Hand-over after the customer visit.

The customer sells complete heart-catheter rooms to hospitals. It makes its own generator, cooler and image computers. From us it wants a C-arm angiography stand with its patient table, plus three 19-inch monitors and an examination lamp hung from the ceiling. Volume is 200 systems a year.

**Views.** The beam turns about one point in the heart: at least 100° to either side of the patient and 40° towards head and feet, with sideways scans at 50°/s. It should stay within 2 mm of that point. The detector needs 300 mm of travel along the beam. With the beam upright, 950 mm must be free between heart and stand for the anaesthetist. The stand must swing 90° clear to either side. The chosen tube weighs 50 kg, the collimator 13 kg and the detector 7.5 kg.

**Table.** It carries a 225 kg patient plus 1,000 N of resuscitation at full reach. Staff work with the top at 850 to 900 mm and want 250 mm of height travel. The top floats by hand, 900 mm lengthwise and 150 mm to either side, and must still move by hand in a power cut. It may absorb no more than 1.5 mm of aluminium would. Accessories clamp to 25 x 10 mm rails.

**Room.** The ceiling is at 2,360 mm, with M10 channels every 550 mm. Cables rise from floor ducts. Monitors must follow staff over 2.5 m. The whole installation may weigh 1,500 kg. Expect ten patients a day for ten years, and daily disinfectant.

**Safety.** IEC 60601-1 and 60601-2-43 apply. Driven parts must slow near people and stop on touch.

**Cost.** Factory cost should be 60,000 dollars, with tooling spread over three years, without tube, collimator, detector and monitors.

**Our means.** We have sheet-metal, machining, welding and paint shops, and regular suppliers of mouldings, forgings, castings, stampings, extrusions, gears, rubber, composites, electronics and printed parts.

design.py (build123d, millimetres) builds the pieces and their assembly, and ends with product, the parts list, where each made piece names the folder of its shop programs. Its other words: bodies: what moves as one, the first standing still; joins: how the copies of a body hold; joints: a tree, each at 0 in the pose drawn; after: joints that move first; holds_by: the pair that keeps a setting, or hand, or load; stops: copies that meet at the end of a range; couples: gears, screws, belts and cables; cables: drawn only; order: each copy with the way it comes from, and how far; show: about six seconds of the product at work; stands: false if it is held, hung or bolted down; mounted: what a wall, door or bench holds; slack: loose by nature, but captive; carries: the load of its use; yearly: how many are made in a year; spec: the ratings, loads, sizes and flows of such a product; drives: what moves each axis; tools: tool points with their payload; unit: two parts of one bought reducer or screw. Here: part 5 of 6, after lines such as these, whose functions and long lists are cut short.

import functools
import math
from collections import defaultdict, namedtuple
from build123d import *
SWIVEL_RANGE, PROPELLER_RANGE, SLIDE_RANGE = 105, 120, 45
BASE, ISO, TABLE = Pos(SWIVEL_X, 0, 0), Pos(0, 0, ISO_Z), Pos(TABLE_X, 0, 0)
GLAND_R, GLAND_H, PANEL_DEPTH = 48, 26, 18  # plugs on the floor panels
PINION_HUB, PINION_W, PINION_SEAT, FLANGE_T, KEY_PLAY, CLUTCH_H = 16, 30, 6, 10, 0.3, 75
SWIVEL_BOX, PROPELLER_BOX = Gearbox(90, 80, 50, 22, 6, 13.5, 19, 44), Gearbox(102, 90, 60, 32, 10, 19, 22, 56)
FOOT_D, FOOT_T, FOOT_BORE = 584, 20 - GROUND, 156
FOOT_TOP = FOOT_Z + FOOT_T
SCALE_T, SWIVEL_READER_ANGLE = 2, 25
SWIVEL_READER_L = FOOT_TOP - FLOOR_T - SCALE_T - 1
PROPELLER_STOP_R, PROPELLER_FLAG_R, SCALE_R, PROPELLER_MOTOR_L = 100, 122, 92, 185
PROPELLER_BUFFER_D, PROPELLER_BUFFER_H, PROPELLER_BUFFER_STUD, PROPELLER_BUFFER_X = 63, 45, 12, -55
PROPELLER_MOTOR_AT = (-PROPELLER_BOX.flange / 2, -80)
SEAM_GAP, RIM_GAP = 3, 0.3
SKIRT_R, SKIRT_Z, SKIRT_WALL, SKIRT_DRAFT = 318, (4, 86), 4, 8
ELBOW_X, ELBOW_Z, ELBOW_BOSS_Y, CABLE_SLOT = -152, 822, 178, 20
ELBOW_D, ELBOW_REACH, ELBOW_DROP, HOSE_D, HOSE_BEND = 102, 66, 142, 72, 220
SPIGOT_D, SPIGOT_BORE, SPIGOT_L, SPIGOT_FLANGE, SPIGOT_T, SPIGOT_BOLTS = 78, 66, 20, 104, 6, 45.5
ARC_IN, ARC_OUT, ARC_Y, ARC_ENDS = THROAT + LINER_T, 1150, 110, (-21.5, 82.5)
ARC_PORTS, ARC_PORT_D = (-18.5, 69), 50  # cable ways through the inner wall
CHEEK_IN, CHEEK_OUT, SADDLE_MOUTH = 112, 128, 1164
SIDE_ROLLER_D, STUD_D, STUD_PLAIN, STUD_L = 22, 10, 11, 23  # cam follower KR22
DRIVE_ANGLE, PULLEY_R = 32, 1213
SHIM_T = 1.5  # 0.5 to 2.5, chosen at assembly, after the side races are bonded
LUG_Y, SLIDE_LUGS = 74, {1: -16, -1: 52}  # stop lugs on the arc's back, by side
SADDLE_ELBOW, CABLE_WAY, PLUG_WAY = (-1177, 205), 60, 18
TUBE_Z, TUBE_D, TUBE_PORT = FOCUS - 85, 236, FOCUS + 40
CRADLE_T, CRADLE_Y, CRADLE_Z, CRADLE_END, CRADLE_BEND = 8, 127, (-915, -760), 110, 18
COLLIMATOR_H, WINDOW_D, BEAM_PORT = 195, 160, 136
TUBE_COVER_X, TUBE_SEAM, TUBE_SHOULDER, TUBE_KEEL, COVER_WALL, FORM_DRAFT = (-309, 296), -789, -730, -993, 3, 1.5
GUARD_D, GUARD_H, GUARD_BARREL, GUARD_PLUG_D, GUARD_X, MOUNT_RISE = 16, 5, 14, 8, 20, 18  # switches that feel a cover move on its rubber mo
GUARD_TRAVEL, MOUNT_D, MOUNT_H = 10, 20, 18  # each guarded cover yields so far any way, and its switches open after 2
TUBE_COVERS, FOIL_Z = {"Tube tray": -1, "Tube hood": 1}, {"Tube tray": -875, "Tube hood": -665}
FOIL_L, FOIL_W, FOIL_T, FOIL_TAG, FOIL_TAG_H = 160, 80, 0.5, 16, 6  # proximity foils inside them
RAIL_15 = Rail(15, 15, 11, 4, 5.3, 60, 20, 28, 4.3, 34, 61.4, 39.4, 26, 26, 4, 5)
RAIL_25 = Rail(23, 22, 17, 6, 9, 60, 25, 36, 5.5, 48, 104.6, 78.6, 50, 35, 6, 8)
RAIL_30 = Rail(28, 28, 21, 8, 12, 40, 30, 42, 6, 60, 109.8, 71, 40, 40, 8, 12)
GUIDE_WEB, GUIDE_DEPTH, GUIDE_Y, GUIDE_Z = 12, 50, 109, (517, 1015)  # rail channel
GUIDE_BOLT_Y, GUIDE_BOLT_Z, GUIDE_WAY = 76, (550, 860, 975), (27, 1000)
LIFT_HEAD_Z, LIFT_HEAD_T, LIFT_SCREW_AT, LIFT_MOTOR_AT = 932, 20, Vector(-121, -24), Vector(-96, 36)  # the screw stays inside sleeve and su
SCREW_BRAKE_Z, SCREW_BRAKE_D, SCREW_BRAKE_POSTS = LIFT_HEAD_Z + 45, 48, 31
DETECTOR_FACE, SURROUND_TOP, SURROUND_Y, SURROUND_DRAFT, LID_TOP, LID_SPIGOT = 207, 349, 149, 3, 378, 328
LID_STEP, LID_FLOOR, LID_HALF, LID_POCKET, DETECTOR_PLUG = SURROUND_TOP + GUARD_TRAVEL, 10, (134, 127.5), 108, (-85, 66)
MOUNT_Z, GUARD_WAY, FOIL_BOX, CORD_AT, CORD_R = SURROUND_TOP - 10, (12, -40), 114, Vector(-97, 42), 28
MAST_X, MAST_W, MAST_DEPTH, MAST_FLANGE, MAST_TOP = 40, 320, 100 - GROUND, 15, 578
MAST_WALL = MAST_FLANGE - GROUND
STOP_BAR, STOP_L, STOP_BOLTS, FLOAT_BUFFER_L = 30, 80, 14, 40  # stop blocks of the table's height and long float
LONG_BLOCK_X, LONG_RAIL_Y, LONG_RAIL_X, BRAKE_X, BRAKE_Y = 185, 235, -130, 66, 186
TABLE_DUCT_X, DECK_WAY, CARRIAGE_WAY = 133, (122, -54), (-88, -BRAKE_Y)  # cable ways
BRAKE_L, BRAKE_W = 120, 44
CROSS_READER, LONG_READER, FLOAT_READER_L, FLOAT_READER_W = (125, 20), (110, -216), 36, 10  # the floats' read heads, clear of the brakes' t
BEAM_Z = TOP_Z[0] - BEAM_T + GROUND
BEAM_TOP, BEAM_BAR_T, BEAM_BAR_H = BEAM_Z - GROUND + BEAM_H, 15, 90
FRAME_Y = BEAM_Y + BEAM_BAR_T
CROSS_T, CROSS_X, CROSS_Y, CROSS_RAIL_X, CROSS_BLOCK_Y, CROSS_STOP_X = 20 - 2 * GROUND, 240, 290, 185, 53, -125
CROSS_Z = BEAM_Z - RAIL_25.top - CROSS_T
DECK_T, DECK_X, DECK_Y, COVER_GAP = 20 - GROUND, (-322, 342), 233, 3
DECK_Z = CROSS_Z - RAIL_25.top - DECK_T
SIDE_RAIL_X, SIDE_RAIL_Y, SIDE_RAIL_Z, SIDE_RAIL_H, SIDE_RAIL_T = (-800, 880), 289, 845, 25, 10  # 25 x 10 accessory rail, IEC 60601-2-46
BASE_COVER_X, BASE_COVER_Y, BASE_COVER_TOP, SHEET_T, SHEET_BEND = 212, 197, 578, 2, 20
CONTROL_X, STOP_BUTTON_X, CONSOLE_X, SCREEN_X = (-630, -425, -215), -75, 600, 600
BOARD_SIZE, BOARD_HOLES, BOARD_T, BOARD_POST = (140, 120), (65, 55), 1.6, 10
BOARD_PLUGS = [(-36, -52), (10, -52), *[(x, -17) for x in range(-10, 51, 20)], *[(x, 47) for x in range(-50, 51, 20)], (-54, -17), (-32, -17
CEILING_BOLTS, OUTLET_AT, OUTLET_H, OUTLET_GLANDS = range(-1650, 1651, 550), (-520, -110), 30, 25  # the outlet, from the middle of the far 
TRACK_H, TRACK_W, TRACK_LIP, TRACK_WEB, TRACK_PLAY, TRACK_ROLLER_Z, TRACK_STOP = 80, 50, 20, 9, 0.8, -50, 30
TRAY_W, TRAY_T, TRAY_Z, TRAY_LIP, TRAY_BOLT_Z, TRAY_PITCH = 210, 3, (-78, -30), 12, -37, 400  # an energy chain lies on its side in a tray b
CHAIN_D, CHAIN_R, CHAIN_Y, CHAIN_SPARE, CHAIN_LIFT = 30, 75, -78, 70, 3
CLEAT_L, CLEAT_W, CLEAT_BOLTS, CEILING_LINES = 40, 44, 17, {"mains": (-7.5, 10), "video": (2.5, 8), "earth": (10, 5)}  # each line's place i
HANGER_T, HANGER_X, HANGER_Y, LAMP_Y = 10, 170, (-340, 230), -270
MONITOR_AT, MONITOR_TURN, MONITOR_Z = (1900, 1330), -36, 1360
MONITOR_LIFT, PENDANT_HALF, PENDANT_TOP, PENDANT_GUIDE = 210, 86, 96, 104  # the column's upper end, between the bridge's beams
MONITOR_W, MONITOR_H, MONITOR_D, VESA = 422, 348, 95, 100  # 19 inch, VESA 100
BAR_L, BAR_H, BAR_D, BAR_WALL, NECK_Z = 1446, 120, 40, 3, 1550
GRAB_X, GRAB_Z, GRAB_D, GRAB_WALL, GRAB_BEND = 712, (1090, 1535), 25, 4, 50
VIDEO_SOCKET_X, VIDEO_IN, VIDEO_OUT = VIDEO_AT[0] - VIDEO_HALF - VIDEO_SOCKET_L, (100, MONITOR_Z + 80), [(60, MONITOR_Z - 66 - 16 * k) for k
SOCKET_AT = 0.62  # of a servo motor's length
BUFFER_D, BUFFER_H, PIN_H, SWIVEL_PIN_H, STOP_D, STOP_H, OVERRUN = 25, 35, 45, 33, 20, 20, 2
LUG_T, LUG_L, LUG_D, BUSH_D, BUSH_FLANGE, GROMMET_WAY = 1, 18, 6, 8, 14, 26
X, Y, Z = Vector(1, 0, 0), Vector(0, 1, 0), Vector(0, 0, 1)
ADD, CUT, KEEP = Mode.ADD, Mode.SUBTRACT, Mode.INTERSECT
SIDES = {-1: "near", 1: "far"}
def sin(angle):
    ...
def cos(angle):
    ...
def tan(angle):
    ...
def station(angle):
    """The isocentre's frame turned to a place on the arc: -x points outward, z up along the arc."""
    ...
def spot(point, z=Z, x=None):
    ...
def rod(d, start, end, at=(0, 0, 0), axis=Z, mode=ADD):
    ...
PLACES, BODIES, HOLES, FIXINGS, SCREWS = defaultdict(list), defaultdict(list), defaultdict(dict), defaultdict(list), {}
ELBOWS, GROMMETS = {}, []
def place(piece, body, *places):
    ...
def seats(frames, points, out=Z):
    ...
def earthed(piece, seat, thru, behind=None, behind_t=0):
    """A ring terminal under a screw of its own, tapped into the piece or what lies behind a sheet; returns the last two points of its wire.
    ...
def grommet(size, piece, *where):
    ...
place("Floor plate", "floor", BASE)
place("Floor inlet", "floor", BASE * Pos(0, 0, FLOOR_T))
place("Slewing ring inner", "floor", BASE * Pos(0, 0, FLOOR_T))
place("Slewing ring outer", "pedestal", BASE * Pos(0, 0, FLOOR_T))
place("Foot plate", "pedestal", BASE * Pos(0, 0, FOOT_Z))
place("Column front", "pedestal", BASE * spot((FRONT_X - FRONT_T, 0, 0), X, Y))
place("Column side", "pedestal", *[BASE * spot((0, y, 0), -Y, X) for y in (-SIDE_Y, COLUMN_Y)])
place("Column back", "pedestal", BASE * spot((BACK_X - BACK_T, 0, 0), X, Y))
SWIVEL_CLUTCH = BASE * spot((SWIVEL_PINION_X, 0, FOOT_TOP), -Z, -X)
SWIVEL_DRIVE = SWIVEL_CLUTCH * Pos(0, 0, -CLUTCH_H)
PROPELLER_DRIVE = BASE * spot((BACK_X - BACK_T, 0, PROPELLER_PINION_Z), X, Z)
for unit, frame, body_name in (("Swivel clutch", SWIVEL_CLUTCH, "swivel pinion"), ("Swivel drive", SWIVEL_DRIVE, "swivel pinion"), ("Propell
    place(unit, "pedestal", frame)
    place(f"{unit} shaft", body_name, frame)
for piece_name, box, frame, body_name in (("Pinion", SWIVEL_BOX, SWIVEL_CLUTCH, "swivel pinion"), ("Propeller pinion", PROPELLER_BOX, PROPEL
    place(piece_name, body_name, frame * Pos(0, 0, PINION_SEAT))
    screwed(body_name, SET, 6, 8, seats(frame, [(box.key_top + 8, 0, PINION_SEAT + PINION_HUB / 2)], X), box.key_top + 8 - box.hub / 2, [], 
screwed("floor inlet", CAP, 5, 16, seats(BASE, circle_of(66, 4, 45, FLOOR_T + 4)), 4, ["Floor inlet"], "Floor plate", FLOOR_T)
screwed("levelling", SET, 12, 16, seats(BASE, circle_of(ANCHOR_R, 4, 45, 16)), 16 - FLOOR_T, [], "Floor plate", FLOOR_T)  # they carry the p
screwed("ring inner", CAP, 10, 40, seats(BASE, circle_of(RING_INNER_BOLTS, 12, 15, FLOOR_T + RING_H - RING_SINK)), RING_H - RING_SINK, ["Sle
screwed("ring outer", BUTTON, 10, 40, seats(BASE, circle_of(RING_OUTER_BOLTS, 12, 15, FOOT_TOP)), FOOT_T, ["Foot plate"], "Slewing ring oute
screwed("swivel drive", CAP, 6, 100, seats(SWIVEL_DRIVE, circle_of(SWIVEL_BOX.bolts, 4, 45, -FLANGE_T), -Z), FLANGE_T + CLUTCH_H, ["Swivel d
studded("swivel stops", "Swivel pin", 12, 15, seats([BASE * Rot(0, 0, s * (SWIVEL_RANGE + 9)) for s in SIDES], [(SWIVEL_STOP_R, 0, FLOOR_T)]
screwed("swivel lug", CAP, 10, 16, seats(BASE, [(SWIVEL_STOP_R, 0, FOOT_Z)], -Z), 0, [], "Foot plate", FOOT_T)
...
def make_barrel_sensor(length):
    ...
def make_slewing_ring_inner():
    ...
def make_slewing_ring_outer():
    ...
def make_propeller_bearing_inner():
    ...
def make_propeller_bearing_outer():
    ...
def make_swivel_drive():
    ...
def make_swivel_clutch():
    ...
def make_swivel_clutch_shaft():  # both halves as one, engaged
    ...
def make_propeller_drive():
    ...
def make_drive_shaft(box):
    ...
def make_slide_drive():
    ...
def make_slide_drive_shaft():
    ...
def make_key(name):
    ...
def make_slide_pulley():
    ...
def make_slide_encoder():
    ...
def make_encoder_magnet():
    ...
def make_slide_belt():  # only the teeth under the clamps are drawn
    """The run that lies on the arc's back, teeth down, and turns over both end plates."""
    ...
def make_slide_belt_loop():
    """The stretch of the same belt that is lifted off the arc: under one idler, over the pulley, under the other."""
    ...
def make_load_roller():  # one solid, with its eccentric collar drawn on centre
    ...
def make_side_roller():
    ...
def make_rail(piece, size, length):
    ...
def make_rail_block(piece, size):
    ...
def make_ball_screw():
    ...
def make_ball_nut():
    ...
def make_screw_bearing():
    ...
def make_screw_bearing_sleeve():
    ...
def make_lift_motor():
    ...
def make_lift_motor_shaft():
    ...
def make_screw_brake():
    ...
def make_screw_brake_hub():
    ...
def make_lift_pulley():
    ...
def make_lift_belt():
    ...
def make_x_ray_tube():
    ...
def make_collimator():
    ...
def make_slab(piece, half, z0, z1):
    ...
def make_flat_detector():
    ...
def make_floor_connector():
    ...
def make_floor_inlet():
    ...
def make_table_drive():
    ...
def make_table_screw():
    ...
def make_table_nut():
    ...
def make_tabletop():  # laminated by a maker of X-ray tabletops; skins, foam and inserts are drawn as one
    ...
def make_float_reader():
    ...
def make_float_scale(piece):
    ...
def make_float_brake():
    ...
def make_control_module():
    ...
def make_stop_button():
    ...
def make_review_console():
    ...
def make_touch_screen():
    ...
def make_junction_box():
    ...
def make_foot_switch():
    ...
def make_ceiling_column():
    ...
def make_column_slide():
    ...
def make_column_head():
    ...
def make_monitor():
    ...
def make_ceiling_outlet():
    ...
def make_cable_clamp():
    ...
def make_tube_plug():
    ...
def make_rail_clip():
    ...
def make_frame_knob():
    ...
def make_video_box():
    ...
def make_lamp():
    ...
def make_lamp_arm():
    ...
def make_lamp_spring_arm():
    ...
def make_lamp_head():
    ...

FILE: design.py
def copies(piece, shape):
    return [at * shape for at in PLACES[piece]]


def screws(piece):
    return copies(piece, make_screw(*SCREWS[piece]))


# ================================================================ cables and hoses
Stop = namedtuple("Stop", "body at way across")
BLACK, ORANGE, SLATE, GREEN, BLUE, HOSE = "black rubber", "#e07820 plastic", "#70747a plastic", "#7fae2e plastic", "#3c4c66 plastic", "#8e8e92 plastic"
LANES = {  # each line's place in the hoses, and its diameter
    "anode": (-8.5, 0, 16), "cathode": (8.5, 0, 16), "oil in": (-6.5, 14.5, 12), "oil out": (6.5, 14.5, 12), "anode motor": (0, 24.5, 8), "collimator": (20.5, -3, 7), "detector": (11, -13, 7), "tube earth": (18, 9, 5),
    "slide motor": (-10, -14, 10), "lift motor": (1, -14.5, 10), "slide encoder": (-20, 4, 4), "near switch": (-20.5, -1, 4), "far switch": (-19.5, -6, 4), "saddle earth": (-16.5, 11, 5),
    "tube guard": (17, 15.5, 4), "detector guard": (17.5, -10, 4), "screw brake": (9, -20.5, 5)}


def make_cable_grip():
    with BuildPart() as grip:
        rod(SPIGOT_BORE + 0.4, -8, 8)
        for u, v, d in LANES.values():
            rod(d, -8, 8, (u, v, 0), mode=CUT)
    return grip.part


def route(bend, *corners, across=None):
    """Points along a run whose corners are rounded; a body's name holds for the corners after it."""
    marks = []
    for corner in corners:
        if isinstance(corner, str):
            body = corner
        else:
            marks.append((body, Vector(corner)))
    ways = [(q - p).normalized() for (_, p), (_, q) in zip(marks, marks[1:])]
    stops = [Stop(*marks[0], ways[0], across or Plane((0, 0, 0), z_dir=ways[0]).x_dir)]
    for (body, point), come, go in zip(marks[1:], ways, ways[1:]):
        turn, across = come.get_angle(go), stops[-1].across
        reach = bend * tan(turn / 2)
        stops += [Stop(body, point - come * reach, come, across), Stop(body, point + go * reach, go, across.rotate(Axis((0, 0, 0), come.cross(go)), turn))] if turn > 1 else [Stop(body, point, go, across)]
    return stops + [Stop(*marks[-1], ways[-1], stops[-1].across)]


def strand(trunk, lane):
    u, v, _ = LANES[lane]
    return [stop._replace(at=stop.at + stop.across * u + stop.way.cross(stop.across) * v) for stop in trunk]


def branch(stops, d, reach, *corners):
    """Leads a strand on from the trunk's end: straight for `reach`, then through the corners."""
    last = stops[-1]
    return stops + route(3.3 * d, last.body, last.at, last.at + last.way * reach, *corners)[1:]


def turned_round(stops):
    return [stop._replace(way=-stop.way) for stop in stops[::-1]]


def cable(d, finish, stops):
    return {"d": d, "finish": finish, "through": [[stop.body, [round(v, 2) for v in stop.at], [round(v, 4) for v in stop.way]] for stop in stops]}


def lead(d, finish, *corners, bend=0):
    return cable(d, finish, route(bend or 3.3 * d, *corners))


def on(frame, *points):
    return [(frame * Pos(*point)).position for point in points]


def on_arc(y, *places):
    return [(station(angle) * Pos(-r, y, 0)).position for r, angle in places]


def plug(board, number, reach=35):
    return on(board * Pos(*BOARD_PLUGS[number - 1], BOARD_POST + BOARD_T), (0, 0, reach), (0, 0, 0))


def gland(panel, angle, rise):
    return on(PANELS[panel] * Rot(0, 0, angle), (GLAND_R, 0, GLAND_H), (GLAND_R, 0, GLAND_H + rise))


def swivel_lead(d, finish, start, end, *corners):
    """From a plug on the floor inlet, loosely wound round the trunk, which gives it slack for the swivel."""
    r, pitch = 62, 108
    winding = [Stop("pedestal" if k > 1 else "floor", BASE.position + Vector(r * cos(a), r * sin(a), 76 + pitch * (a - start) / 360), Vector(-sin(a), cos(a), pitch / (2 * math.pi * r)).normalized(), X)
               for k in range(4) for a in [start + 45 + (end - start - 45) * k / 3]]
    return cable(d, finish, branch([Stop("floor", gland(0, start, 0)[0], Z, X), *winding], d, 3.5 * d + 20, *corners))


def elbow_point(port, along=0):
    return (port * Pos(along, 0, SPIGOT_T + RIM_GAP + ELBOW_REACH)).position


def trunk_of(*runs):
    stops = []
    for bend, *corners in runs:
        stops += route(bend, *corners, across=stops[-1].across if stops else X)[bool(stops):]
    return stops


PANELS = PLACES["Floor inlet"] + PLACES["Floor connector"]
NEAR_PORT, FAR_PORT = SADDLE_PORTS.values()
CUFF = ELBOW_DROP - 10
NEAR_HOSE = (HOSE_BEND, "pedestal elbow", elbow_point(PEDESTAL_PORT, CUFF), elbow_point(PEDESTAL_PORT, 195), "pedestal", *on(BASE, (-225, -290, 450), (-225, -305, 160), (223, -300, 160)), "near elbow", elbow_point(NEAR_PORT, 300), elbow_point(NEAR_PORT, CUFF))

FAR_HOSE = (HOSE_BEND, "far elbow", elbow_point(FAR_PORT, CUFF), elbow_point(FAR_PORT, 300), "saddle", (-1280, 400, 480), (-1280, 400, 180), "arm elbow", elbow_point(ARM_PORT, 395), elbow_point(ARM_PORT, CUFF))
RISER_TOP, DUCT_IN = on(BASE, (-225, -100, 640))[0], on(NEAR_PORT, (0, 0, -18))[0]
TRUNK_RUNS = [
    (66, "floor", *on(PANELS[0], (0, 0, -PANEL_DEPTH)), "pedestal", *on(BASE, (0, 0, 170), (-225, -100, 400)), RISER_TOP),
    (60, "pedestal", RISER_TOP, *on(BASE, (-225, -100, 725), (ELBOW_X, -100, ELBOW_Z)), "pedestal elbow", elbow_point(PEDESTAL_PORT), elbow_point(PEDESTAL_PORT, CUFF)), NEAR_HOSE,
    (60, "near elbow", elbow_point(NEAR_PORT, CUFF), elbow_point(NEAR_PORT), "saddle", DUCT_IN),
    (60, "saddle", DUCT_IN, "far elbow", elbow_point(FAR_PORT), elbow_point(FAR_PORT, CUFF)), FAR_HOSE,
    (60, "arm elbow", elbow_point(ARM_PORT, CUFF), elbow_point(ARM_PORT), "arc", *on(ARM_PORT, (0, 0, -40)))]
TRUNK, TO_SADDLE = trunk_of(*TRUNK_RUNS), trunk_of(*TRUNK_RUNS[:4])
BOARD_TO_ARM, BOARD_TO_SADDLE = (run[len(trunk_of(TRUNK_RUNS[0])) - 1:] for run in (TRUNK, TO_SADDLE))
for body_name, port in ELBOWS.values():
    inside = min((stop for stop in TRUNK if abs(stop.way.dot(port.z_axis.direction)) > 0.999), key=lambda stop: (stop.at - port.position).length)
    place("Cable grip", body_name, spot(*on(port, (0, 0, 9.5)), inside.way, inside.across))
place("Cable grip", "floor", PANELS[0] * Pos(0, 0, 8 - PANEL_DEPTH))
grommet("Small", "Rail channel", *seats(ISO, [(GUIDE_BED_X, s * GUIDE_WAY[0], GUIDE_WAY[1]) for s in SIDES], X))
grommet("Small", "Saddle", ISO * spot(SLIDE_LEAD + Y * CHEEK_OUT, Y))
grommet("Small", "Cross carriage", TABLE * Pos(*CARRIAGE_WAY, CROSS_Z + CROSS_T))
grommet("Small", "Hanger plate", HANGER * Pos(0, LAMP_Y, HANGER_T))
grommet("Large", "Deck", TABLE * Pos(*DECK_WAY, DECK_Z + DECK_T))
grommet("Large", "Detector lid", ISO * Pos(*DETECTOR_PLUG, LID_TOP))
EARTH = {piece: earthed(piece, *where) for piece, *where in (
    ("Foot plate", BASE * spot((-130, -100, FOOT_TOP), Z, X), FOOT_T), ("Saddle", station(15) * spot((-1195, -CHEEK_OUT, 0), -Y, -Z), CHEEK_OUT - CHEEK_IN),
    ("Tube cradle", ISO * spot((-230, CRADLE_Y - CRADLE_T, -885), -Y, -X), CRADLE_T), ("Mast", TABLE * spot((MAST_X + MAST_WALL, -20, 190), X, -Z), MAST_WALL),
    ("Deck", TABLE * spot((120, 135, DECK_Z), -Z, X), DECK_T), ("Cross carriage", TABLE * spot((-62, -160, CROSS_Z), -Z, Y), CROSS_T),
    ("Base cover near", JUNCTION * spot((0, -30, -SHEET_T), -Z, -Y), SHEET_T, "Junction box"),
    ("Beam bar", TABLE * spot((STOP_BUTTON_X + 110, -FRAME_Y, BEAM_Z + 12), -Y, -X), BEAM_BAR_T), ("Hanger plate", HANGER * spot((0, 200, HANGER_T), Z, -Y), HANGER_T),
    ("Rail tray", RAIL_TRAY * spot((OUTLET_AT[0] - 170, -TRACK_W - TRAY_T, TRAY_BOLT_Z), -Y, X), TRAY_T, "Ceiling rail", 4), ("Bridge tray", BRIDGE_TRAY * spot((950, -TRACK_W - TRAY_T, TRAY_BOLT_Z), -Y, X), TRAY_T, "Bridge beam", 4))}


def from_stand_board(number, d, stops):
    return cable(d, BLACK, branch(turned_round(stops), d, 60, *plug(STAND_BOARD, number)))


def saddle_sensor(lane, number, y, *places):
    return from_stand_board(number, 4, branch(strand(BOARD_TO_SADDLE, lane), 4, y - DUCT_IN.Y, *on_arc(y, *places)))


def up_the_arc(y, way, rise=0):
    """Through the arc's chamber at y, and out through the rail channel at `way`."""
    low, high = ARC_PORTS
    return [*on(ISO, (-935, y, -385)), *on_arc(y, (1028, low), *[(1105, low + (high - low) * k / 6) for k in range(7)], (1000, high)), *on(ISO * Pos(0, way, GUIDE_WAY[1] + rise), (-275, 0, 0), (-180, 0, 0))]


def by_the_cradle(side, *places):
    return on(ISO * Pos(0, side * (CRADLE_Y + GUARD_H / 2), TUBE_SEAM), *[(x, 0, z) for x, z in places])


def foil_tag(k, way):
    return on(PLACES["Tube foil"][k] * Pos((FOIL_L - FOIL_TAG) / 2, 0, FOIL_TAG_H / 2), (way * (FOIL_TAG / 2 + 14), 0, 0), (way * FOIL_TAG / 2, 0, 0))


def to_the_cord(y, z):
    """Past the nut's bracket, to the top of a spiral cord under the lift motor."""
    return on(ISO * Pos(CORD_AT.X + CORD_R, 0, z), (0, y, 70), (0, y, 0), (0, CORD_AT.Y - 20, 0))


def coil(body, centre, r, top, foot, turns):
    """A spiral cord that hangs along z, its lower end led straight down."""
    fall, tail = (top - foot) / (2 * math.pi * turns), Stop(body, centre + Vector(r / 2, r, foot - 1.5 * r), -Z, X)
    return [Stop(body, centre + Vector(r * cos(a), r * sin(a), top - fall * math.radians(a)), Vector(-r * sin(a), r * cos(a), -fall).normalized(), X) for a in range(0, 360 * turns + 1, 90)] + [tail]


def through_cleats(line, *cleats):
    return [point for at in cleats for point in on(at, *[(s * CLEAT_L / 2, CEILING_LINES[line][0], 0) for s in SIDES])]


def chain_run(k, y=0):
    """An energy chain from its fixed clamp to its towed one, or a line that lies y off its middle."""
    (fixed, towed, bend), (still, moved) = CHAINS[k], (("floor", "bridge"), ("bridge", "hanger"))[k]
    x, middle, _ = (fixed.inverse() * bend).position
    return route(abs(middle - y) - 1, still, *on(fixed, (CLEAT_L / 2, y, 0), (x, y, 0)), moved, *on(fixed, (x, 2 * middle - y, 0)), *on(towed, (-CLEAT_L / 2, y, 0)))


def ceiling_line(line, finish):
    """From the outlet through the rail's chain to the bridge; mains and video go on through the bridge's chain to the column."""
    (y, d), k = CEILING_LINES[line], list(CEILING_LINES).index(line) - 1
    (rail_fixed, rail_towed, _), (bridge_fixed, bridge_towed, _) = CHAINS
    stops = route(45, "floor", *on(OUTLET * Pos(0, k * OUTLET_GLANDS, -OUTLET_H / 2), (70, 0, 0), (100, 0, 0)), *on(rail_fixed, (-50, y, 0), (-CLEAT_L / 2, y, 0))) + chain_run(0, y)
    down = [*on(rail_towed, (CLEAT_L / 2, y, 0), (95 - y, y, 0), (95 - y, 130 - y, 15)), *on(BRIDGE_CLEATS[0], (y - 115, y, 0)), *through_cleats(line, BRIDGE_CLEATS[0])]
    if line == "earth":
        return cable(d, finish, stops + route(45, "bridge", *down, *on(BRIDGE_CLEATS[0], (50, y, 0)), *EARTH["Bridge tray"]))
    stops += route(45, "bridge", *down, *through_cleats(line, BRIDGE_CLEATS[1], bridge_fixed)[:-1]) + chain_run(1, y)
    under = [*on(bridge_towed, (CLEAT_L / 2, y, 0), (120 + y, y, 0), (120 + y, y - 125, 15)), *on(OUTRIGGER_CLEATS[0], (y - 113, y, 0)), *through_cleats(line, *OUTRIGGER_CLEATS)]
    return cable(d, finish, stops + route(45, "hanger", *under, *on(HANGER, (160, -y, -CHAIN_D / 2), (125, -y, -25), (PENDANT_HALF, -y, -25))))


def height_loop(x, y):
    """A hanging loop that takes up the table's stroke."""
    return [*on(TABLE, (x, y, 380), (x, 70, 380), (x, 70, 200)), "ram", *on(TABLE, (x, 135, 200), (x, 135, 560))]


def through_deck(x, y, rise):
    return on(DECK_TOP * Pos(*DECK_WAY), (x, y, -75), (x, y, rise))


SWIVEL_WAYS = [[(40, 30, 195), (-40, 30, 195), (-120, 50, 320), (-199, 48, 420)], [(-80, -112, 398), (-125, -30, 398), (-199, -30, 398)],
               [(-80, 100, 398), (-125, -22, 398), (-199, -22, 398)], [(40, 36, 195), (-40, 36, 195), (-120, 42, 320), (-199, 40, 420)]]
GUARD_LEAD_Y = SURROUND_Y - COVER_WALL - MOUNT_H + GUARD_H / 2
DESK_FOOT, DECK_TOP = (-RAIL_FACE - 40, SIDE_RAIL_Z - 49), TABLE * Pos(0, 0, DECK_Z + DECK_T)
CABLES = [
    *[cable(HOSE_D, HOSE, route(*hose)) for hose in (NEAR_HOSE, FAR_HOSE)],  # corrugated hoses round the lines below, drawn smooth
    # tube: high voltage, oil, and the anode's motor with the thermal switch; collimator and dose meter
    *[cable(16, SLATE, branch(strand(TRUNK, lane), 16, 100 - s * 28, *on(ISO, (-680, s * 28, -632), (-400, s * 28, TUBE_Z + 24), (-225, s * 28, TUBE_Z + 24)))) for s, lane in zip(SIDES, ("anode", "cathode"))],
    *[cable(12, BLACK, branch(strand(TRUNK, lane), 12, 100 - s * 50, *on(ISO, (-680, s * 50, -655), (-390, s * 12, TUBE_Z - 8), (-290, s * 12, TUBE_Z - 8), (-250, s * 22, TUBE_Z - 18), (-220, s * 22, TUBE_Z - 18)))) for s, lane in zip(SIDES, ("oil in", "oil out"))],
    cable(8, SLATE, branch(strand(TRUNK, "anode motor"), 8, 100, *on(ISO, (-680, 0, -645), (-395, 0, TUBE_Z + 6), (-215, 0, TUBE_Z + 6)))),
    cable(7, SLATE, branch(strand(TRUNK, "collimator"), 7, 100, *on(ISO, (-680, 0, -612), (-400, 0, -804), (-292, 0, -804), (-225, 0, -755), (-150, 0, -755), (-150, 0, TUBE_PORT + 70), (-92, 0, TUBE_PORT + 70)))),
    lead(4, BLACK, "arc", *on(ISO * Pos(0, 0, TUBE_PORT + COLLIMATOR_H), (-78, 0, -40), (-98, 0, -40), (-98, 0, 9), (-72, 0, 9))),
    # servo motors
    swivel_lead(10, ORANGE, 292.5, 450, *on(SWIVEL_DRIVE * Pos(0, 0, -105 - SOCKET_AT * 135), (0, 100, 90), (0, 100, 0), (0, 40, 0))),
    swivel_lead(10, ORANGE, 247.5, 450, *on(BASE, (-150, 115, 300), (-232, 90, 420)), *on(PROPELLER_DRIVE * Pos(PROPELLER_MOTOR_AT[0] - SOCKET_AT * PROPELLER_MOTOR_L, 0, PROPELLER_MOTOR_AT[1]), (0, -90, 0), (0, -50, 0))),
    cable(10, ORANGE, branch(strand(TO_SADDLE, "slide motor"), 10, 230, *on(ISO * Pos(SLIDE_LEAD), (0, 70, 0), (0, CHEEK_OUT + 52, 0)))),
    cable(10, ORANGE, branch(strand(TRUNK, "lift motor"), 10, 90, *up_the_arc(13, GUIDE_WAY[0])[:-1], *on(ISO, (-165, *GUIDE_WAY), (-165, 40, 955)), *on(LIFT_MOTOR * Pos(0, 0, -7 - SOCKET_AT * 125), (-76, 0, 0), (-40, 0, 0)))),
    lead(10, ORANGE, "floor", *gland(1, 22.5, 50), *on(TABLE, (180, 176, 62), (0, 176, 62), (-105, 176, 178)), *on(JACK * Pos(0, 42 + SOCKET_AT * 140, 0), (0, 0, 140), (0, 0, 100))),
    # detector, with a spiral cord for the lift
    cable(7, SLATE, branch(strand(TRUNK, "detector"), 7, 110, *up_the_arc(-14, -GUIDE_WAY[0] - 3.4), *on(ISO, (-125, -72, 975), (-110, -72, 920)), *to_the_cord(-72, 760))
          + coil("arc", ISO.position + CORD_AT, CORD_R, 760, 620, 4) + route(24, "detector", *on(ISO, (*DETECTOR_PLUG, LID_TOP + 10), (*DETECTOR_PLUG, LID_SPIGOT + 14)))),
    # stand board: supply, swivel clutch and sensors
    swivel_lead(8, SLATE, 202.5, 450, *on(BASE, (-110, 70, 300), (-199, 62, 395)), *plug(STAND_BOARD, 1)),
    lead(5, BLACK, "pedestal", *on(SWIVEL_CLUTCH * Pos(SWIVEL_BOX.flange / 2, 0, -CLUTCH_H / 2), (10, 0, 0), (35, 0, 0)), *on(BASE, (-262, 10, 470)), *plug(STAND_BOARD, 4)),
    *[lead(4, BLACK, "pedestal", *on(at, (0, 0, 10), (0, 0, 45)), *on(BASE, *way), *plug(STAND_BOARD, number)) for at, number, way in zip(SWIVEL_SENSORS + PLACES["Swivel reader"], (6, 15, 16, 17), SWIVEL_WAYS)],
    *[lead(4, BLACK, "pedestal", *on(at, (0, 0, 10), (0, 0, 28 + 6 * k)), *on(BASE, (-180 - 6 * k, 70, 955), (-180 - 6 * k, 70, 620)), *plug(STAND_BOARD, 7 + k)) for k, at in enumerate(PLACES["Limit switch"] + PLACES["Angle reader"])],
    saddle_sensor("slide encoder", 10, -139, (1215, 21), (PULLEY_R, DRIVE_ANGLE - 0.9)),
    saddle_sensor("near switch", 11, -135.5, (ARC_OUT + 11, SLIDE_LUGS[-1] - SLIDE_RANGE + 0.5)),
    saddle_sensor("far switch", 12, 135.5, (1170, 18), (ARC_OUT + 8, SLIDE_LUGS[1] + SLIDE_RANGE - 0.55)),
    from_stand_board(5, 5, branch(strand(BOARD_TO_ARM, "screw brake"), 5, 104, *up_the_arc(-6, 2.8 - GUIDE_WAY[0], 3)[:-1], *on(ISO * Pos(0, 0, GUIDE_WAY[1] + 3), (-203, 2.8 - GUIDE_WAY[0], 0), LIFT_SCREW_AT - X * SCREW_BRAKE_D / 2))),
    # collision guard of the tube: four switches in series, and from each a lead on to the foils
    from_stand_board(13, 4, branch(strand(BOARD_TO_ARM, "tube guard"), 4, 110, *on(ISO, (-680, -9, -612), (-400, -9, -804), (-292, -9, -804), (-262, -70, -748)),
                                   *by_the_cradle(-1, (-235, 41), (-190, 0), (-75, 0), (-55, -MOUNT_RISE), (-GUARD_X - GUARD_D / 2, -MOUNT_RISE)))),
    *[lead(4, BLACK, "arc", *by_the_cradle(s, (GUARD_D / 2 - GUARD_X, -MOUNT_RISE), (GUARD_X, -MOUNT_RISE), (GUARD_X, MOUNT_RISE - GUARD_D / 2))) for s in SIDES],
    lead(4, BLACK, "arc", *[at for s in SIDES for at in by_the_cradle(s, (GUARD_X + GUARD_D / 2, MOUNT_RISE), (55, MOUNT_RISE), (75, 41), (145, 41))[::-s]]),
    *[lead(4, BLACK, "arc", *by_the_cradle(s, (-GUARD_X, -MOUNT_RISE - GUARD_D / 2), (-GUARD_X, -61), (90, -61)), *foil_tag(k, -1)) for k, s in enumerate(SIDES)],
    *[lead(4, BLACK, "arc", *by_the_cradle(s, (GUARD_X, MOUNT_RISE + GUARD_D / 2), (GUARD_X, 90)), *foil_tag(k, -1)) for k, s in enumerate(SIDES, 3)],
    *[lead(4, BLACK, "arc", *foil_tag(k, 1)[::-1], *on(ISO, corner), *foil_tag(k + 2, 1)) for k, corner in ((0, (265, -108, FOIL_Z["Tube tray"])), (3, (160, -122, FOIL_Z["Tube hood"])))],
    # collision guard of the detector: a second spiral cord, a switch, the foil, the other switch
    from_stand_board(14, 4, branch(strand(BOARD_TO_ARM, "detector guard"), 4, 98, *up_the_arc(0, 3 - GUIDE_WAY[0], -3), *on(ISO, (-160, -38, 997), (-122, -63, 975), (-110, -64, 920)), *to_the_cord(-64, 742))
                     + coil("arc", ISO.position + CORD_AT, CORD_R, 742, 602, 4)
                     + route(13, "detector", *on(ISO * Pos(*DETECTOR_PLUG), (7, 0, LID_TOP + 10), (7, 0, LID_STEP)), *on(ISO * Pos(0, 0, MOUNT_Z), (GUARD_WAY[1] - 3, 80, 0), (GUARD_WAY[1] - 3, GUARD_LEAD_Y, 0), (-GUARD_D / 2, GUARD_LEAD_Y, 0)))),
    *[lead(4, BLACK, "detector", *on(ISO, (GUARD_D / 2, s * GUARD_LEAD_Y, MOUNT_Z), (35, s * GUARD_LEAD_Y, MOUNT_Z), (35, s * 122, 222)), *on(PLACES["Guard foil"][0], (FOIL_BOX, s * 114, 6), (FOIL_BOX, s * 20, 6))) for s in SIDES],
    # table board: height switches, supply, junction box, float brakes
    *[lead(4, BLACK, "floor", *on(at, (0, 0, 10), (0, 0, 42)), *on(TABLE, (MAST_X + MAST_WALL + 42, -85, z)), *plug(TABLE_BOARD, number, 30)) for at, number, z in zip(HEIGHT_SWITCHES, (7, 8), (250, 400))],
    lead(8, SLATE, "floor", *gland(1, 247.5, 100), *plug(TABLE_BOARD, 1, 45)),
    lead(8, SLATE, "floor", *on(JUNCTION, (0, 0, 0), (0, 0, -50)), *plug(TABLE_BOARD, 2, 65)),
    lead(5, BLACK, "floor", *plug(TABLE_BOARD, 4, 102)[::-1], *height_loop(165, 10), *through_deck(-4, 4, 18), *on(DECK_TOP, (BRAKE_X + BRAKE_W / 2, DECK_WAY[1] + 4, 18))),
    lead(5, BLACK, "floor", *plug(TABLE_BOARD, 5, 110)[::-1], *height_loop(173, 30), *through_deck(-2, -4, 12), *on(DECK_TOP, (DECK_WAY[0] - 2, -94, 12), (-40, -94, 12), (-40, 60, 12)),
         "cross carriage", *on(DECK_TOP, (CARRIAGE_WAY[0], 60, 12), (*CARRIAGE_WAY, 12), (*CARRIAGE_WAY, 75), (-BRAKE_L / 2, -BRAKE_Y, 75))),
    # the floats' read heads, wired on through the brakes
    lead(4, BLACK, "ram", *on(DECK_TOP, (BRAKE_X + BRAKE_W / 2, CROSS_READER[1], 18), (CROSS_READER[0] - FLOAT_READER_W / 2, CROSS_READER[1], 18))),
    lead(4, BLACK, "cross carriage", *on(BRAKES[1], (BRAKE_L / 2, 0, 18), (LONG_READER[0], 0, 18), (LONG_READER[0], LONG_READER[1] + FLOAT_READER_W / 2 + BRAKE_Y, 18))),
    # protective earth, 4 mm2
    lead(5, GREEN, "floor", gland(0, 247.5, 0)[0], "pedestal", gland(0, 247.5, 90)[1], *on(BASE, (-60, -100, 136)), *EARTH["Foot plate"]),
    cable(5, GREEN, branch(strand(TO_SADDLE, "saddle earth"), 5, 20, *EARTH["Saddle"])),
    cable(5, GREEN, branch(strand(TRUNK, "tube earth"), 5, 100, *on(ISO, (-680, 0, -665), (-390, 0, -868), (-272, 0, -868)), *EARTH["Tube cradle"])),
    lead(5, GREEN, "floor", *gland(1, 202.5, 40), *EARTH["Mast"]),
    lead(5, GREEN, "floor", *gland(1, 157.5, 30), *on(TABLE, (62, -90, 75)), *on(JUNCTION, (0, -115, -SHEET_T - LUG_D / 2)), EARTH["Base cover near"][1]),
    lead(5, GREEN, "floor", *gland(1, 337.5, 40), *height_loop(189, -16), *on(DECK_TOP, (189, 135, -DECK_T - LUG_D / 2)), EARTH["Deck"][1]),
    lead(5, GREEN, "floor", *gland(1, 292.5, 40), *height_loop(181, -30), *through_deck(4, 3, 20), *on(DECK_TOP, (DECK_WAY[0] + 4, -88, 20), (-20, -88, 20), (-20, 60, 20)), "cross carriage", *on(DECK_TOP, (-62, 60, 20)), *EARTH["Cross carriage"]),
    lead(5, GREEN, "top", *on(TABLE * Pos(STOP_BUTTON_X, DESK_FOOT[0], BEAM_Z + 12), (32, 0, 0), (68, 0, 0)), *EARTH["Beam bar"]),
    lead(5, GREEN, "hanger", *on(HANGER, (0, PENDANT_HALF, 55), (0, 120, 55)), *EARTH["Hanger plate"]),
    # tableside controls
    *[lead(6, BLACK, "top", *on(TABLE * Pos(0, *DESK_FOOT), (a, 0, 0), (a, 0, -30), (b, 0, -30), (b, 0, 0))) for a, b in ((CONTROL_X[0] + 70, CONTROL_X[1] - 70), (CONTROL_X[1] + 70, CONTROL_X[2] - 70), (CONTROL_X[2] + 70, STOP_BUTTON_X - 10))],
    lead(9, BLACK, "top", *on(TABLE * Pos(0, *DESK_FOOT), (STOP_BUTTON_X + 10, 0, 0), (STOP_BUTTON_X + 10, 0, -65), (450, 0, -65)), "floor", *on(TABLE, (450, -330, 110), (250, -250, 110), (250, -250, 340)), *on(JUNCTION, (-160, 150, 190), (-84, 150, 190)), bend=60),
    lead(9, BLACK, "top", *on(TABLE * Pos(CONSOLE_X, *DESK_FOOT), (0, 0, -2), (0, 0, -90)), "floor", *on(TABLE, (640, -300, 60), (457, -270, 60)), *on(JUNCTION, (-180, 150, 245), (-84, 150, 245)), bend=80),
    lead(7, BLACK, "top", *on(PLACES["Touch screen"][0], (0, 17, 45), (0, 100, 45), (0, 100, -250)), "floor", *on(TABLE, (700, 300, 120), (457, 100, 120)), *on(JUNCTION, (190, 150, 245), (70, 150, 245)), bend=70),
    lead(7, BLACK, "floor", *on(PLACES["Foot switch"][0], (100, -80, 7), (100, -240, 7)), *on(JUNCTION, (150, -60, 238), (70, -60, 238)), bend=60),
    # ceiling: two energy chains to the column, and from there mains to the lamp, the monitors and the video box
    *[cable(CHAIN_D, "black plastic", chain_run(k)) for k in range(len(CHAINS))],  # closed polyamide chains 30 x 30, drawn round and smooth
    ceiling_line("mains", SLATE), ceiling_line("video", BLUE), ceiling_line("earth", GREEN),
    lead(7, SLATE, "hanger", *on(HANGER, (0, -PENDANT_HALF, 45), (0, LAMP_Y, 45), (0, LAMP_Y, 0))),
    lead(8, SLATE, "monitors", *on(MONITORS, (0, -16, NECK_Z), (0, -16, MONITOR_Z + 137))),
    lead(8, SLATE, "monitors", *on(MONITORS, (195, 80, NECK_Z + 90), (195, 80, MONITOR_Z + 100), (GRAB_X - 185, 80, MONITOR_Z + 100))),
    *[lead(8, SLATE, "monitors", *on(MONITORS, (s * 195, -16, NECK_Z + 90), (s * 195, -16, MONITOR_Z + 100), (s * 251, -16, MONITOR_Z + 100))) for s in SIDES],
    # video: from the column's head to the video box, and from there under the bar to each monitor
    lead(8, BLUE, "monitors", *on(MONITORS, (175, 100, NECK_Z + 90), (175, *VIDEO_IN), (VIDEO_SOCKET_X, *VIDEO_IN))),
    *[lead(6, BLUE, "monitors", *on(MONITORS, (VIDEO_SOCKET_X, y, z), (VIDEO_SOCKET_X - 25, y, z), (VIDEO_SOCKET_X - 80, 24, z), (x, 24, z), (x, 0, z))) for k, (y, z) in enumerate(VIDEO_OUT, -1) for x in [k * (MONITOR_W + 1) - 130]],
]


if __name__ == "__main__":
    assembly = Compound(children=[
        *copies("Floor plate", make_floor_plate()),  # Floor plate
        *copies("Floor inlet", make_floor_inlet()),  # Floor inlet
        *copies("Floor connector", make_floor_connector()),  # Floor connector
        *copies("Slewing ring inner", make_slewing_ring_inner()),  # Slewing ring inner
        *copies("Slewing ring outer", make_slewing_ring_outer()),  # Slewing ring outer
        *copies("Foot plate", make_foot_plate()),  # Foot plate
        *copies("Column front", make_column_front()),  # Column front
        *copies("Column side", make_column_side()),  # Column side
        *copies("Column back", make_column_back()),  # Column back
        *copies("Dowel pin", make_dowel_pin()),  # Dowel pin
        *copies("Port ring", make_port_ring()),  # Port ring
        *copies("Recess cup", make_recess_cup()),  # Recess cup
        *copies("Swivel drive", make_swivel_drive()),  # Swivel drive
        *copies("Swivel drive shaft", make_drive_shaft(SWIVEL_BOX)),  # Swivel drive shaft
        *copies("Swivel clutch", make_swivel_clutch()),  # Swivel clutch
        *copies("Swivel clutch shaft", make_swivel_clutch_shaft()),  # Swivel clutch shaft
        *copies("Pinion", make_pinion()),  # Pinion
        *copies("Propeller pinion", make_propeller_pinion()),  # Propeller pinion
        *copies("Propeller drive", make_propeller_drive()),  # Propeller drive
        *copies("Propeller drive shaft", make_drive_shaft(PROPELLER_BOX)),  # Propeller drive shaft
        *copies("Swivel pin", make_buffer(BUFFER_D, SWIVEL_PIN_H, 12, 15)),  # Swivel pin
        *copies("Proximity switch", make_barrel_sensor(44)),  # Proximity switch
        *copies("Swivel reader", make_barrel_sensor(SWIVEL_READER_L)),  # Swivel reader
        *copies("Propeller bearing outer", make_propeller_bearing_outer()),  # Propeller bearing outer
        *copies("Propeller bearing inner", make_propeller_bearing_inner()),  # Propeller bearing inner
        *copies("Propeller shaft", make_propeller_shaft()),  # Propeller shaft
        *copies("Propeller wheel", make_propeller_wheel()),  # Propeller wheel
        *copies("Angle scale", make_ring(2 * SCALE_R - 20, 2 * SCALE_R + 20, -SCALE_T, 0)),  # Angle scale
        *copies("Saddle", make_saddle()),  # Saddle
        *copies("Stop lug", make_stop_lug()),  # Stop lug
        *copies("Buffer seat", make_buffer_seat()),  # Buffer seat
        *copies("Propeller buffer", make_buffer(PROPELLER_BUFFER_D, PROPELLER_BUFFER_H, 10, PROPELLER_BUFFER_STUD)),  # Propeller buffer
        *copies("Stop pin", make_buffer(BUFFER_D, PIN_H, 12, 15)),  # Stop pin
        *copies("Limit switch", make_barrel_sensor(13)),  # Limit switch
        *copies("Angle reader", make_barrel_sensor(20)),  # Angle reader
        *copies("Interface board", make_interface_board()),  # Interface board
        *copies("Board post", make_standoff(BOARD_POST, 3)),  # Board post
        *copies("Foot cover near", make_foot_cover_near()),  # Foot cover near
        *copies("Foot spacer", make_ring(5.3, 10, 0, SKIRT_Z[1] - SKIRT_WALL - FOOT_TOP)),  # Foot spacer
        *copies("Rear cover near", make_rear_cover_near()),  # Rear cover near
        *copies("Standoff 45", make_standoff(45)),  # Standoff 45
        *copies("Standoff 15", make_standoff(15)),  # Standoff 15
        *copies("Front cover near", make_front_cover_near()),  # Front cover near
        *copies("Foot cover far", make_foot_cover_far()),  # Foot cover far
        *copies("Rear cover far", make_rear_cover_far()),  # Rear cover far
        *copies("Front cover far", make_front_cover_far()),  # Front cover far
        *copies("Elbow spigot", make_elbow_spigot()),  # Elbow spigot
        *copies("Nut M4", make_nut(4, 7, 3.2)),  # Nut M4
        *copies("Hose elbow", make_hose_elbow()),  # Hose elbow
        *copies("Hose gland", make_hose_gland()),  # Hose gland
        *copies("Elbow pin", make_elbow_pin()),  # Elbow pin
        *copies("Load roller", make_load_roller()),  # Load roller
        *copies("Roller nut", make_nut(18, 27, 9)),  # Roller nut
        *copies("Side roller block", make_side_roller_block()),  # Side roller block
        *copies("Guide shim", make_guide_shim()),  # Guide shim
        *copies("Side roller", make_side_roller()),  # Side roller
        *copies("Side roller nut", make_nut(STUD_D, 17, 5)),  # Side roller nut
        *copies("Pulley shaft", make_pulley_shaft()),  # Pulley shaft
        *copies("Slide pulley", make_slide_pulley()),  # Slide pulley
        *copies("Pulley key", make_key("Pulley key")),  # Pulley key
        *copies("Drive key", make_key("Drive key")),  # Drive key
        *copies("Pulley bearing outer", make_ring(26.7, 42, 0, 12)),  # Pulley bearing outer
        *copies("Pulley bearing inner", make_ring(20, 26.6, 0, 12)),  # Pulley bearing inner
        *copies("Slide drive", make_slide_drive()),  # Slide drive
        *copies("Slide drive shaft", make_slide_drive_shaft()),  # Slide drive shaft
        *copies("Slide encoder", make_slide_encoder()),  # Slide encoder
        *copies("Encoder magnet", make_encoder_magnet()),  # Encoder magnet
        *copies("Idler", make_idler()),  # Idler
        *copies("Idler axle", make_idler_axle()),  # Idler axle
        *copies("Idler shim", make_ring(8.2, 14, 0, SHIM_T)),  # Idler shim
        *copies("Idler bearing", make_ring(15, 32, 0, 9)),  # Idler bearing
        *copies("Slide belt loop", make_slide_belt_loop()),  # Slide belt loop
        *copies("Drive cover", make_drive_cover()),  # Drive cover

        *copies("Tail cap", make_tail_cap()),  # Tail cap
        *copies("Cable duct", make_cable_duct()),  # Cable duct
        *copies("Flanged bush", make_flanged_bush()),  # Flanged bush
        *copies("Saddle apron near", make_saddle_apron_near()),  # Saddle apron near
        *copies("Standoff 20", make_standoff(20)),  # Standoff 20
        *copies("Saddle cover near", make_saddle_cover_near()),  # Saddle cover near
        *copies("Saddle apron far", make_saddle_apron_far()),  # Saddle apron far
        *copies("Saddle cover far", make_saddle_cover_far()),  # Saddle cover far
        *copies("Arc", make_arc()),  # Arc
        *copies("Arc liner", make_arc_liner()),  # Arc liner
        *copies("Lower arm", make_lower_arm()),  # Lower arm
        *copies("Arm liner", make_arm_liner()),  # Arm liner
        *copies("Gusset", make_gusset()),  # Gusset
        *copies("Tube cradle", make_tube_cradle()),  # Tube cradle
        *copies("Tube tray", make_tube_tray()),  # Tube tray
        *copies("Tube hood", make_tube_hood()),  # Tube hood
        *copies("Rail channel", make_rail_channel()),  # Rail channel
        *copies("Lift cover", make_lift_cover()),  # Lift cover
        *copies("Inner race", make_inner_race()),  # Inner race
        *copies("Outer race", make_outer_race()),  # Outer race
        *copies("Side race", make_side_race()),  # Side race
        *copies("Slide belt", make_slide_belt()),  # Slide belt
        *copies("Arc end plate", make_arc_end_plate()),  # Arc end plate
        *copies("Arc shoe", make_arc_shoe()),  # Arc shoe
        *copies("Belt clamp", make_belt_clamp()),  # Belt clamp
        *copies("Beam window", make_beam_window()),  # Beam window
        *copies("X ray tube", make_x_ray_tube()),  # X ray tube
        *copies("Collimator", make_collimator()),  # Collimator
        *copies("Dose meter", make_slab("Dose meter", 72, 0, 18)),  # Dose meter
        *copies("Cover mount", make_cover_mount()),  # Cover mount
        *copies("Guard switch", make_guard_switch()),  # Guard switch
        *copies("Guard plug", make_guard_plug()),  # Guard plug
        *copies("Guard foil", make_guard_foil()),  # Guard foil
        *copies("Tube foil", make_tube_foil()),  # Tube foil
        *copies("Screw cap", make_screw_cap()),  # Screw cap
        *copies("Lift carriage", make_lift_carriage()),  # Lift carriage
        *copies("Column sleeve", make_column_sleeve()),  # Column sleeve
        *copies("Detector lid", make_detector_lid()),  # Detector lid
        *copies("Detector surround", make_detector_surround()),  # Detector surround
        *copies("Flat detector", make_flat_detector()),  # Flat detector
        *copies("Scatter grid", make_slab("Scatter grid", 110, -5, 0)),  # Scatter grid
        *copies("Nut bracket", make_nut_bracket()),  # Nut bracket
        *copies("Ball nut", make_ball_nut()),  # Ball nut
        *copies("Lift head", make_lift_head()),  # Lift head
        *copies("Screw bearing", make_screw_bearing()),  # Screw bearing
        *copies("Screw bearing sleeve", make_screw_bearing_sleeve()),  # Screw bearing sleeve
        *copies("Ball screw", make_ball_screw()),  # Ball screw
        *copies("Lift motor", make_lift_motor()),  # Lift motor
        *copies("Lift motor shaft", make_lift_motor_shaft()),  # Lift motor shaft
        *copies("Lift pulley", make_lift_pulley()),  # Lift pulley
        *copies("Lift belt", make_lift_belt()),  # Lift belt
        *copies("Lift key", make_key("Lift key")),  # Lift key
        *copies("Screw brake", make_screw_brake()),  # Screw brake
        *copies("Screw brake hub", make_screw_brake_hub()),  # Screw brake hub
        *copies("Standoff 25", make_standoff(25)),  # Standoff 25
        *copies("Lift rail", make_rail("Lift rail", RAIL_15, GUIDE_Z[1] - GUIDE_Z[0])),  # Lift rail
        *copies("Lift block", make_rail_block("Lift block", RAIL_15)),  # Lift block
        *copies("End stop", make_buffer(STOP_D, STOP_H, 8, 8)),  # End stop
        *copies("Rubber buffer", make_buffer(BUFFER_D, BUFFER_H, 8, 12)),  # Rubber buffer
        *copies("Handle", make_handle()),  # Handle
        *copies("Table floor plate", make_table_floor_plate()),  # Table floor plate
        *copies("Mast", make_mast()),  # Mast
        *copies("Plinth", make_plinth()),  # Plinth
        *copies("Table drive", make_table_drive()),  # Table drive
        *copies("Table screw", make_table_screw()),  # Table screw
        *copies("Table nut", make_table_nut()),  # Table nut
        *copies("Ram", make_ram()),  # Ram
        *copies("Nut shelf", make_nut_shelf()),  # Nut shelf
        *copies("Deck", make_deck()),  # Deck
        *copies("Cross carriage", make_cross_carriage()),  # Cross carriage
        *copies("Tabletop", make_tabletop()),  # Tabletop
        *copies("Beam bar", make_beam_bar()),  # Beam bar
        *copies("Base shield", make_base_shield()),  # Base shield
        *copies("Striker pin", make_buffer(BUFFER_D, SWIVEL_PIN_H, 12, 15)),  # Striker pin
        *copies("Stop block", make_stop_block()),  # Stop block
        *copies("Float buffer", make_buffer(BUFFER_D, FLOAT_BUFFER_L, 8, 10)),  # Float buffer
        *copies("Beam near", make_beam_near()),  # Beam near
        *copies("Beam far", make_beam_far()),  # Beam far
        *copies("Frame end", make_frame_end()),  # Frame end
        *copies("Tabletop cap", make_tabletop_cap()),  # Tabletop cap
        *copies("Mattress", make_mattress()),  # Mattress
        *copies("Vent eyelet", make_vent_eyelet()),  # Vent eyelet
        *copies("Drape stud", make_drape_stud()),  # Drape stud
        *copies("Blanking plug", make_guard_plug()),  # Blanking plug
        *copies("Height rail", make_rail("Height rail", RAIL_30, HEIGHT_RAIL_L)),  # Height rail
        *copies("Height block", make_rail_block("Height block", RAIL_30)),  # Height block
        *copies("Cross rail", make_rail("Cross rail", RAIL_25, CROSS_RAIL_L)),  # Cross rail
        *copies("Cross block", make_rail_block("Cross block", RAIL_25)),  # Cross block
        *copies("Float brake", make_float_brake()),  # Float brake
        *copies("Float reader", make_float_reader()),  # Float reader
        *copies("Cross scale", make_float_scale("Cross scale")),  # Cross scale
        *copies("Long scale", make_float_scale("Long scale")),  # Long scale
        *copies("Long rail", make_rail("Long rail", RAIL_25, LONG_RAIL_L)),  # Long rail
        *copies("Long block", make_rail_block("Long block", RAIL_25)),  # Long block
        *copies("Side rail", make_side_rail()),  # Side rail
        *copies("Rail spacer", make_ring(6.4, 16, 0, SIDE_RAIL_Y - FRAME_Y)),  # Rail spacer
        *copies("Base cover near", make_base_cover_near()),  # Base cover near
        *copies("Sleeve cover near", make_sleeve_cover_near()),  # Sleeve cover near
        *copies("Carriage cover", make_carriage_cover()),  # Carriage cover
        *copies("Head cover near", make_head_cover_near()),  # Head cover near
        *copies("Standoff 35", make_standoff(35)),  # Standoff 35
        *copies("Base cover far", make_base_cover_far()),  # Base cover far
        *copies("Sleeve cover far", make_sleeve_cover_far()),  # Sleeve cover far
        *copies("Head cover far", make_head_cover_far()),  # Head cover far
        *copies("Control module", make_control_module()),  # Control module
        *copies("Stop button", make_stop_button()),  # Stop button
        *copies("Review console", make_review_console()),  # Review console
        *copies("Screen clamp", make_screen_clamp()),  # Screen clamp
        *copies("Screen post", make_screen_post()),  # Screen post
        *copies("Tube plug", make_tube_plug()),  # Tube plug
        *copies("Touch screen", make_touch_screen()),  # Touch screen
        *copies("Junction box", make_junction_box()),  # Junction box
        *copies("Foot switch", make_foot_switch()),  # Foot switch
        *copies("Ceiling rail", make_ceiling_rail()),  # Ceiling rail
        *copies("Ceiling outlet", make_ceiling_outlet()),  # Ceiling outlet
        *copies("Bridge beam", make_bridge_beam()),  # Bridge beam
        *copies("Hanger plate", make_hanger_plate()),  # Hanger plate
        *copies("Rail tray", make_rail_tray()),  # Rail tray
        *copies("Bridge tray", make_bridge_tray()),  # Bridge tray
        *copies("Washer screw M4x10", make_washer_screw()),  # Washer screw M4x10
        *copies("Tow arm", make_tow_arm()),  # Tow arm
        *copies("Cable clamp", make_cable_clamp()),  # Cable clamp
        *copies("Trolley", make_trolley()),  # Trolley
        *copies("Trolley roller", make_load_roller()),  # Trolley roller
        *copies("Trolley guide", make_side_roller()),  # Trolley guide
        *copies("Trolley nut", make_nut(18, 27, 9)),  # Trolley nut
        *copies("Ceiling column", make_ceiling_column()),  # Ceiling column
        *copies("Column slide", make_column_slide()),  # Column slide
        *copies("Lamp", make_lamp()),  # Lamp
        *copies("Lamp arm", make_lamp_arm()),  # Lamp arm
        *copies("Lamp spring arm", make_lamp_spring_arm()),  # Lamp spring arm
        *copies("Lamp head", make_lamp_head()),  # Lamp head
        *copies("Rail clip", make_rail_clip()),  # Rail clip
        *copies("Frame knob", make_frame_knob()),  # Frame knob
        *copies("Video box", make_video_box()),  # Video box
        *copies("Column head", make_column_head()),  # Column head
        *copies("Monitor upright", make_monitor_upright()),  # Monitor upright
        *copies("Monitor bar", make_monitor_bar()),  # Monitor bar
        *copies("Grab frame", make_grab_frame()),  # Grab frame
        *copies("Monitor", make_monitor()),  # Monitor
        *copies("Cable grip", make_cable_grip()),  # Cable grip
        *copies("Small grommet", make_grommet(PLUG_WAY)),  # Small grommet
        *copies("Large grommet", make_grommet(GROMMET_WAY)),  # Large grommet
        *copies("Earth lug", make_earth_lug()),  # Earth lug
        *screws("Button screw M3x6"),  # Button screw M3x6
        *screws("Button screw M3x12"),  # Button screw M3x12
        *screws("Button screw M4x8"),  # Button screw M4x8
        *screws("Button screw M4x16"),  # Button screw M4x16
        *screws("Button screw M5x8"),  # Button screw M5x8
        *screws("Button screw M5x10"),  # Button screw M5x10
        *screws("Button screw M5x20"),  # Button screw M5x20
        *screws("Button screw M6x25"),  # Button screw M6x25
        *screws("Button screw M10x25"),  # Button screw M10x25
        *screws("Button screw M10x40"),  # Button screw M10x40
        *screws("Cap screw M4x8"),  # Cap screw M4x8
        *screws("Cap screw M4x12"),  # Cap screw M4x12
        *screws("Cap screw M4x20"),  # Cap screw M4x20
        *screws("Cap screw M4x25"),  # Cap screw M4x25
        *screws("Cap screw M5x12"),  # Cap screw M5x12
        *screws("Cap screw M5x16"),  # Cap screw M5x16
        *screws("Cap screw M5x20"),  # Cap screw M5x20
        *screws("Cap screw M5x30"),  # Cap screw M5x30
        *screws("Cap screw M6x16"),  # Cap screw M6x16
        *screws("Cap screw M6x20"),  # Cap screw M6x20
        *screws("Cap screw M6x25"),  # Cap screw M6x25
        *screws("Cap screw M6x30"),  # Cap screw M6x30
        *screws("Cap screw M6x100"),  # Cap screw M6x100
        *screws("Cap screw M8x12"),  # Cap screw M8x12
        *screws("Cap screw M8x20"),  # Cap screw M8x20
        *screws("Cap screw M8x25"),  # Cap screw M8x25
        *screws("Cap screw M8x25, thread lock"),  # Cap screw M8x25, thread lock
        *screws("Cap screw M8x30"),  # Cap screw M8x30
        *screws("Cap screw M10x16"),  # Cap screw M10x16
        *screws("Cap screw M10x40"),  # Cap screw M10x40
        *screws("Cap screw M10x45"),  # Cap screw M10x45
        *screws("Cap screw M10x90"),  # Cap screw M10x90
        *screws("Cap screw M10x100"),  # Cap screw M10x100
        *screws("Cap screw M12x30"),  # Cap screw M12x30
        *screws("Cap screw M12x35"),  # Cap screw M12x35
        *screws("Countersunk screw M4x16"),  # Countersunk screw M4x16
        *screws("Countersunk screw M5x14"),  # Countersunk screw M5x14
        *screws("Countersunk screw M5x20"),  # Countersunk screw M5x20
        *screws("Countersunk screw M6x30"),  # Countersunk screw M6x30
        *screws("Countersunk screw M8x25"),  # Countersunk screw M8x25
        *screws("Countersunk screw M8x30"),  # Countersunk screw M8x30
        *screws("Countersunk screw M10x40"),  # Countersunk screw M10x40
        *screws("Countersunk screw M10x65"),  # Countersunk screw M10x65
        *screws("Countersunk screw M10x120"),  # Countersunk screw M10x120
        *screws("Set screw M4x6"),  # Set screw M4x6
        *screws("Set screw M6x8"),  # Set screw M6x8
        *screws("Set screw M6x12"),  # Set screw M6x12
        *screws("Set screw M8x16"),  # Set screw M8x16
        *screws("Set screw M12x16"),  # Set screw M12x16
    ])


# ================================================================ product
STEEL, ALUMINIUM, CAST, SHEET = "structural steel S355", "aluminium 6061-T6", "aluminium A356", "steel DC01"
LIGHT, GREY, TAN, CREAM, PRIMER = "#d2d0c8 paint", "#96969a paint", "#dcb46e plastic", "#eadcbc plastic", "#5f666c paint"
MADE = {
    **dict.fromkeys(["Floor plate", "Foot plate", "Column front", "Column side", "Column back", "Buffer seat", "Tube cradle", "Mast", "Ram", "Nut shelf"], (STEEL, PRIMER)),
    **dict.fromkeys(["Table floor plate", "Deck", "Beam near", "Beam far", "Beam bar", "Frame end"], (STEEL, LIGHT)),
    **dict.fromkeys(["Cross carriage", "Belt clamp", "Side roller block", "Port ring", "Stop block", "Stop lug"], (STEEL, "zinc steel")),
    **dict.fromkeys(["Propeller shaft", "Pulley shaft", "Idler axle"], ("alloy steel 42CrMo4", "blackened steel")),
    **dict.fromkeys(["Inner race", "Outer race", "Side race"], ("stainless spring steel 301", "stainless steel")),
    **dict.fromkeys(["Idler", "Rail channel", "Lift head", "Nut bracket", "Screen clamp"], (ALUMINIUM, "aluminium")),
    **dict.fromkeys(["Arc", "Arc end plate", "Arc shoe", "Lift carriage"], (ALUMINIUM, LIGHT)),
    **dict.fromkeys(["Elbow spigot", "Detector lid"], (ALUMINIUM, GREY)),
    **dict.fromkeys(["Rear cover near", "Rear cover far", "Saddle cover near", "Saddle cover far", "Saddle apron near", "Saddle apron far"], ("ABS V0", GREY)),
    **dict.fromkeys(["Front cover near", "Front cover far", "Foot cover near", "Foot cover far", "Tube tray", "Tube hood", "Lift cover", "Plinth"], ("ABS V0", LIGHT)),
    **dict.fromkeys(["Hose elbow", "Drive cover", "Tail cap", "Cable duct"], ("PA6", "#96969a plastic")),
    **dict.fromkeys([f"{name} cover {side}" for name in ("Base", "Sleeve", "Head") for side in SIDES.values()] + ["Carriage cover", "Base shield"], (SHEET, LIGHT)),
    **dict.fromkeys(["Ceiling rail", "Bridge beam", "Rail tray", "Bridge tray", "Trolley", "Monitor upright", "Monitor bar"], (ALUMINIUM, LIGHT)),
    "Hanger plate": (STEEL, LIGHT), "Tow arm": ("mild steel S235", LIGHT), "Grab frame": ("mild steel S235", "#dcb46e paint"),
    "Saddle": (CAST, GREY), "Gusset": (CAST, GREY), "Lower arm": (CAST, LIGHT),
    **dict.fromkeys(["Pinion", "Propeller pinion", "Propeller wheel"], ("case-hardening steel 16MnCr5", "blackened steel")),
    "Arc liner": ("ABS V0", CREAM), "Arm liner": ("ABS V0", CREAM), "Beam window": ("PC", "#55555a plastic"),
    "Column sleeve": ("aluminium 5052-H32", GREY), "Detector surround": ("ABS V0", TAN), "Handle": ("PA12", "#d29a3c paint"),
    "Tabletop cap": ("ABS V0", "#bfc0be paint"), "Mattress": ("foam", TAN), "Guide shim": ("stainless steel 304", "stainless steel"), "Side rail": ("stainless steel 304", "stainless steel"),
    "Screen post": ("mild steel S235", "#dcb46e paint"), "Interface board": ("FR4", "green plastic"),
}
SLEWING_RING = "sealed crossed roller slewing ring 451 x 580 x 36, inner teeth m3 z152, static moment 40 kN m"
SWIVEL_UNIT = "AC servo gear motor 230 V 200 W, planetary gearbox 090 180:1, 24 V spring brake 0.64 N m, absolute encoder"
CLUTCH_UNIT = "housed spring-engaged tooth clutch for gearbox 090, 160 N m, closed without current, opened by 24 V 18 W"
PROPELLER_UNIT = "AC servo gear motor 230 V 1000 W, right-angle planetary gearbox 100 70:1 for 210 N m, 340 peak, 620 in a stop, 9 kN radial, 24 V spring brake 4.5 N m, absolute encoder"
SLIDE_UNIT = "AC servo gear motor 230 V 400 W, hollow-shaft hypoid gearbox 35:1, 24 V spring brake 2.2 N m, absolute encoder"
LIFT_UNIT = "AC servo motor 60 mm 230 V 200 W, long shaft 10 x 44 with keyway, 24 V spring brake, absolute encoder"
TABLE_UNIT = "screw jack with lead screw Tr30 x 6, travelling nut and safety nut, gearbox 15:1, servo motor 230 V 400 W with brake and encoder"
CROSSED_ROLLER = "bolted crossed roller bearing 160 x 295 x 35, static 173 kN, both rings counterbored"
BALL_SCREW = "ball screw and nut with safety nut 16 x 5, thread 440 long, 13.5 kN, end with two keyways"
SCREW_BRAKE_UNIT = "spring-applied brake 1 N m, released by 24 V 8 W, with incremental encoder, hub bore 10 with keyway"
FIXED_BEARING = "fixed bearing unit FK12, paired angular contact bearings with lock nut"
PENDANT = "telescopic medical ceiling column for 80 kg, stroke 210 on a gas spring with friction brake, swivel bearing 320 degrees with friction brake and stops, mains, earth and video wired through to its head"
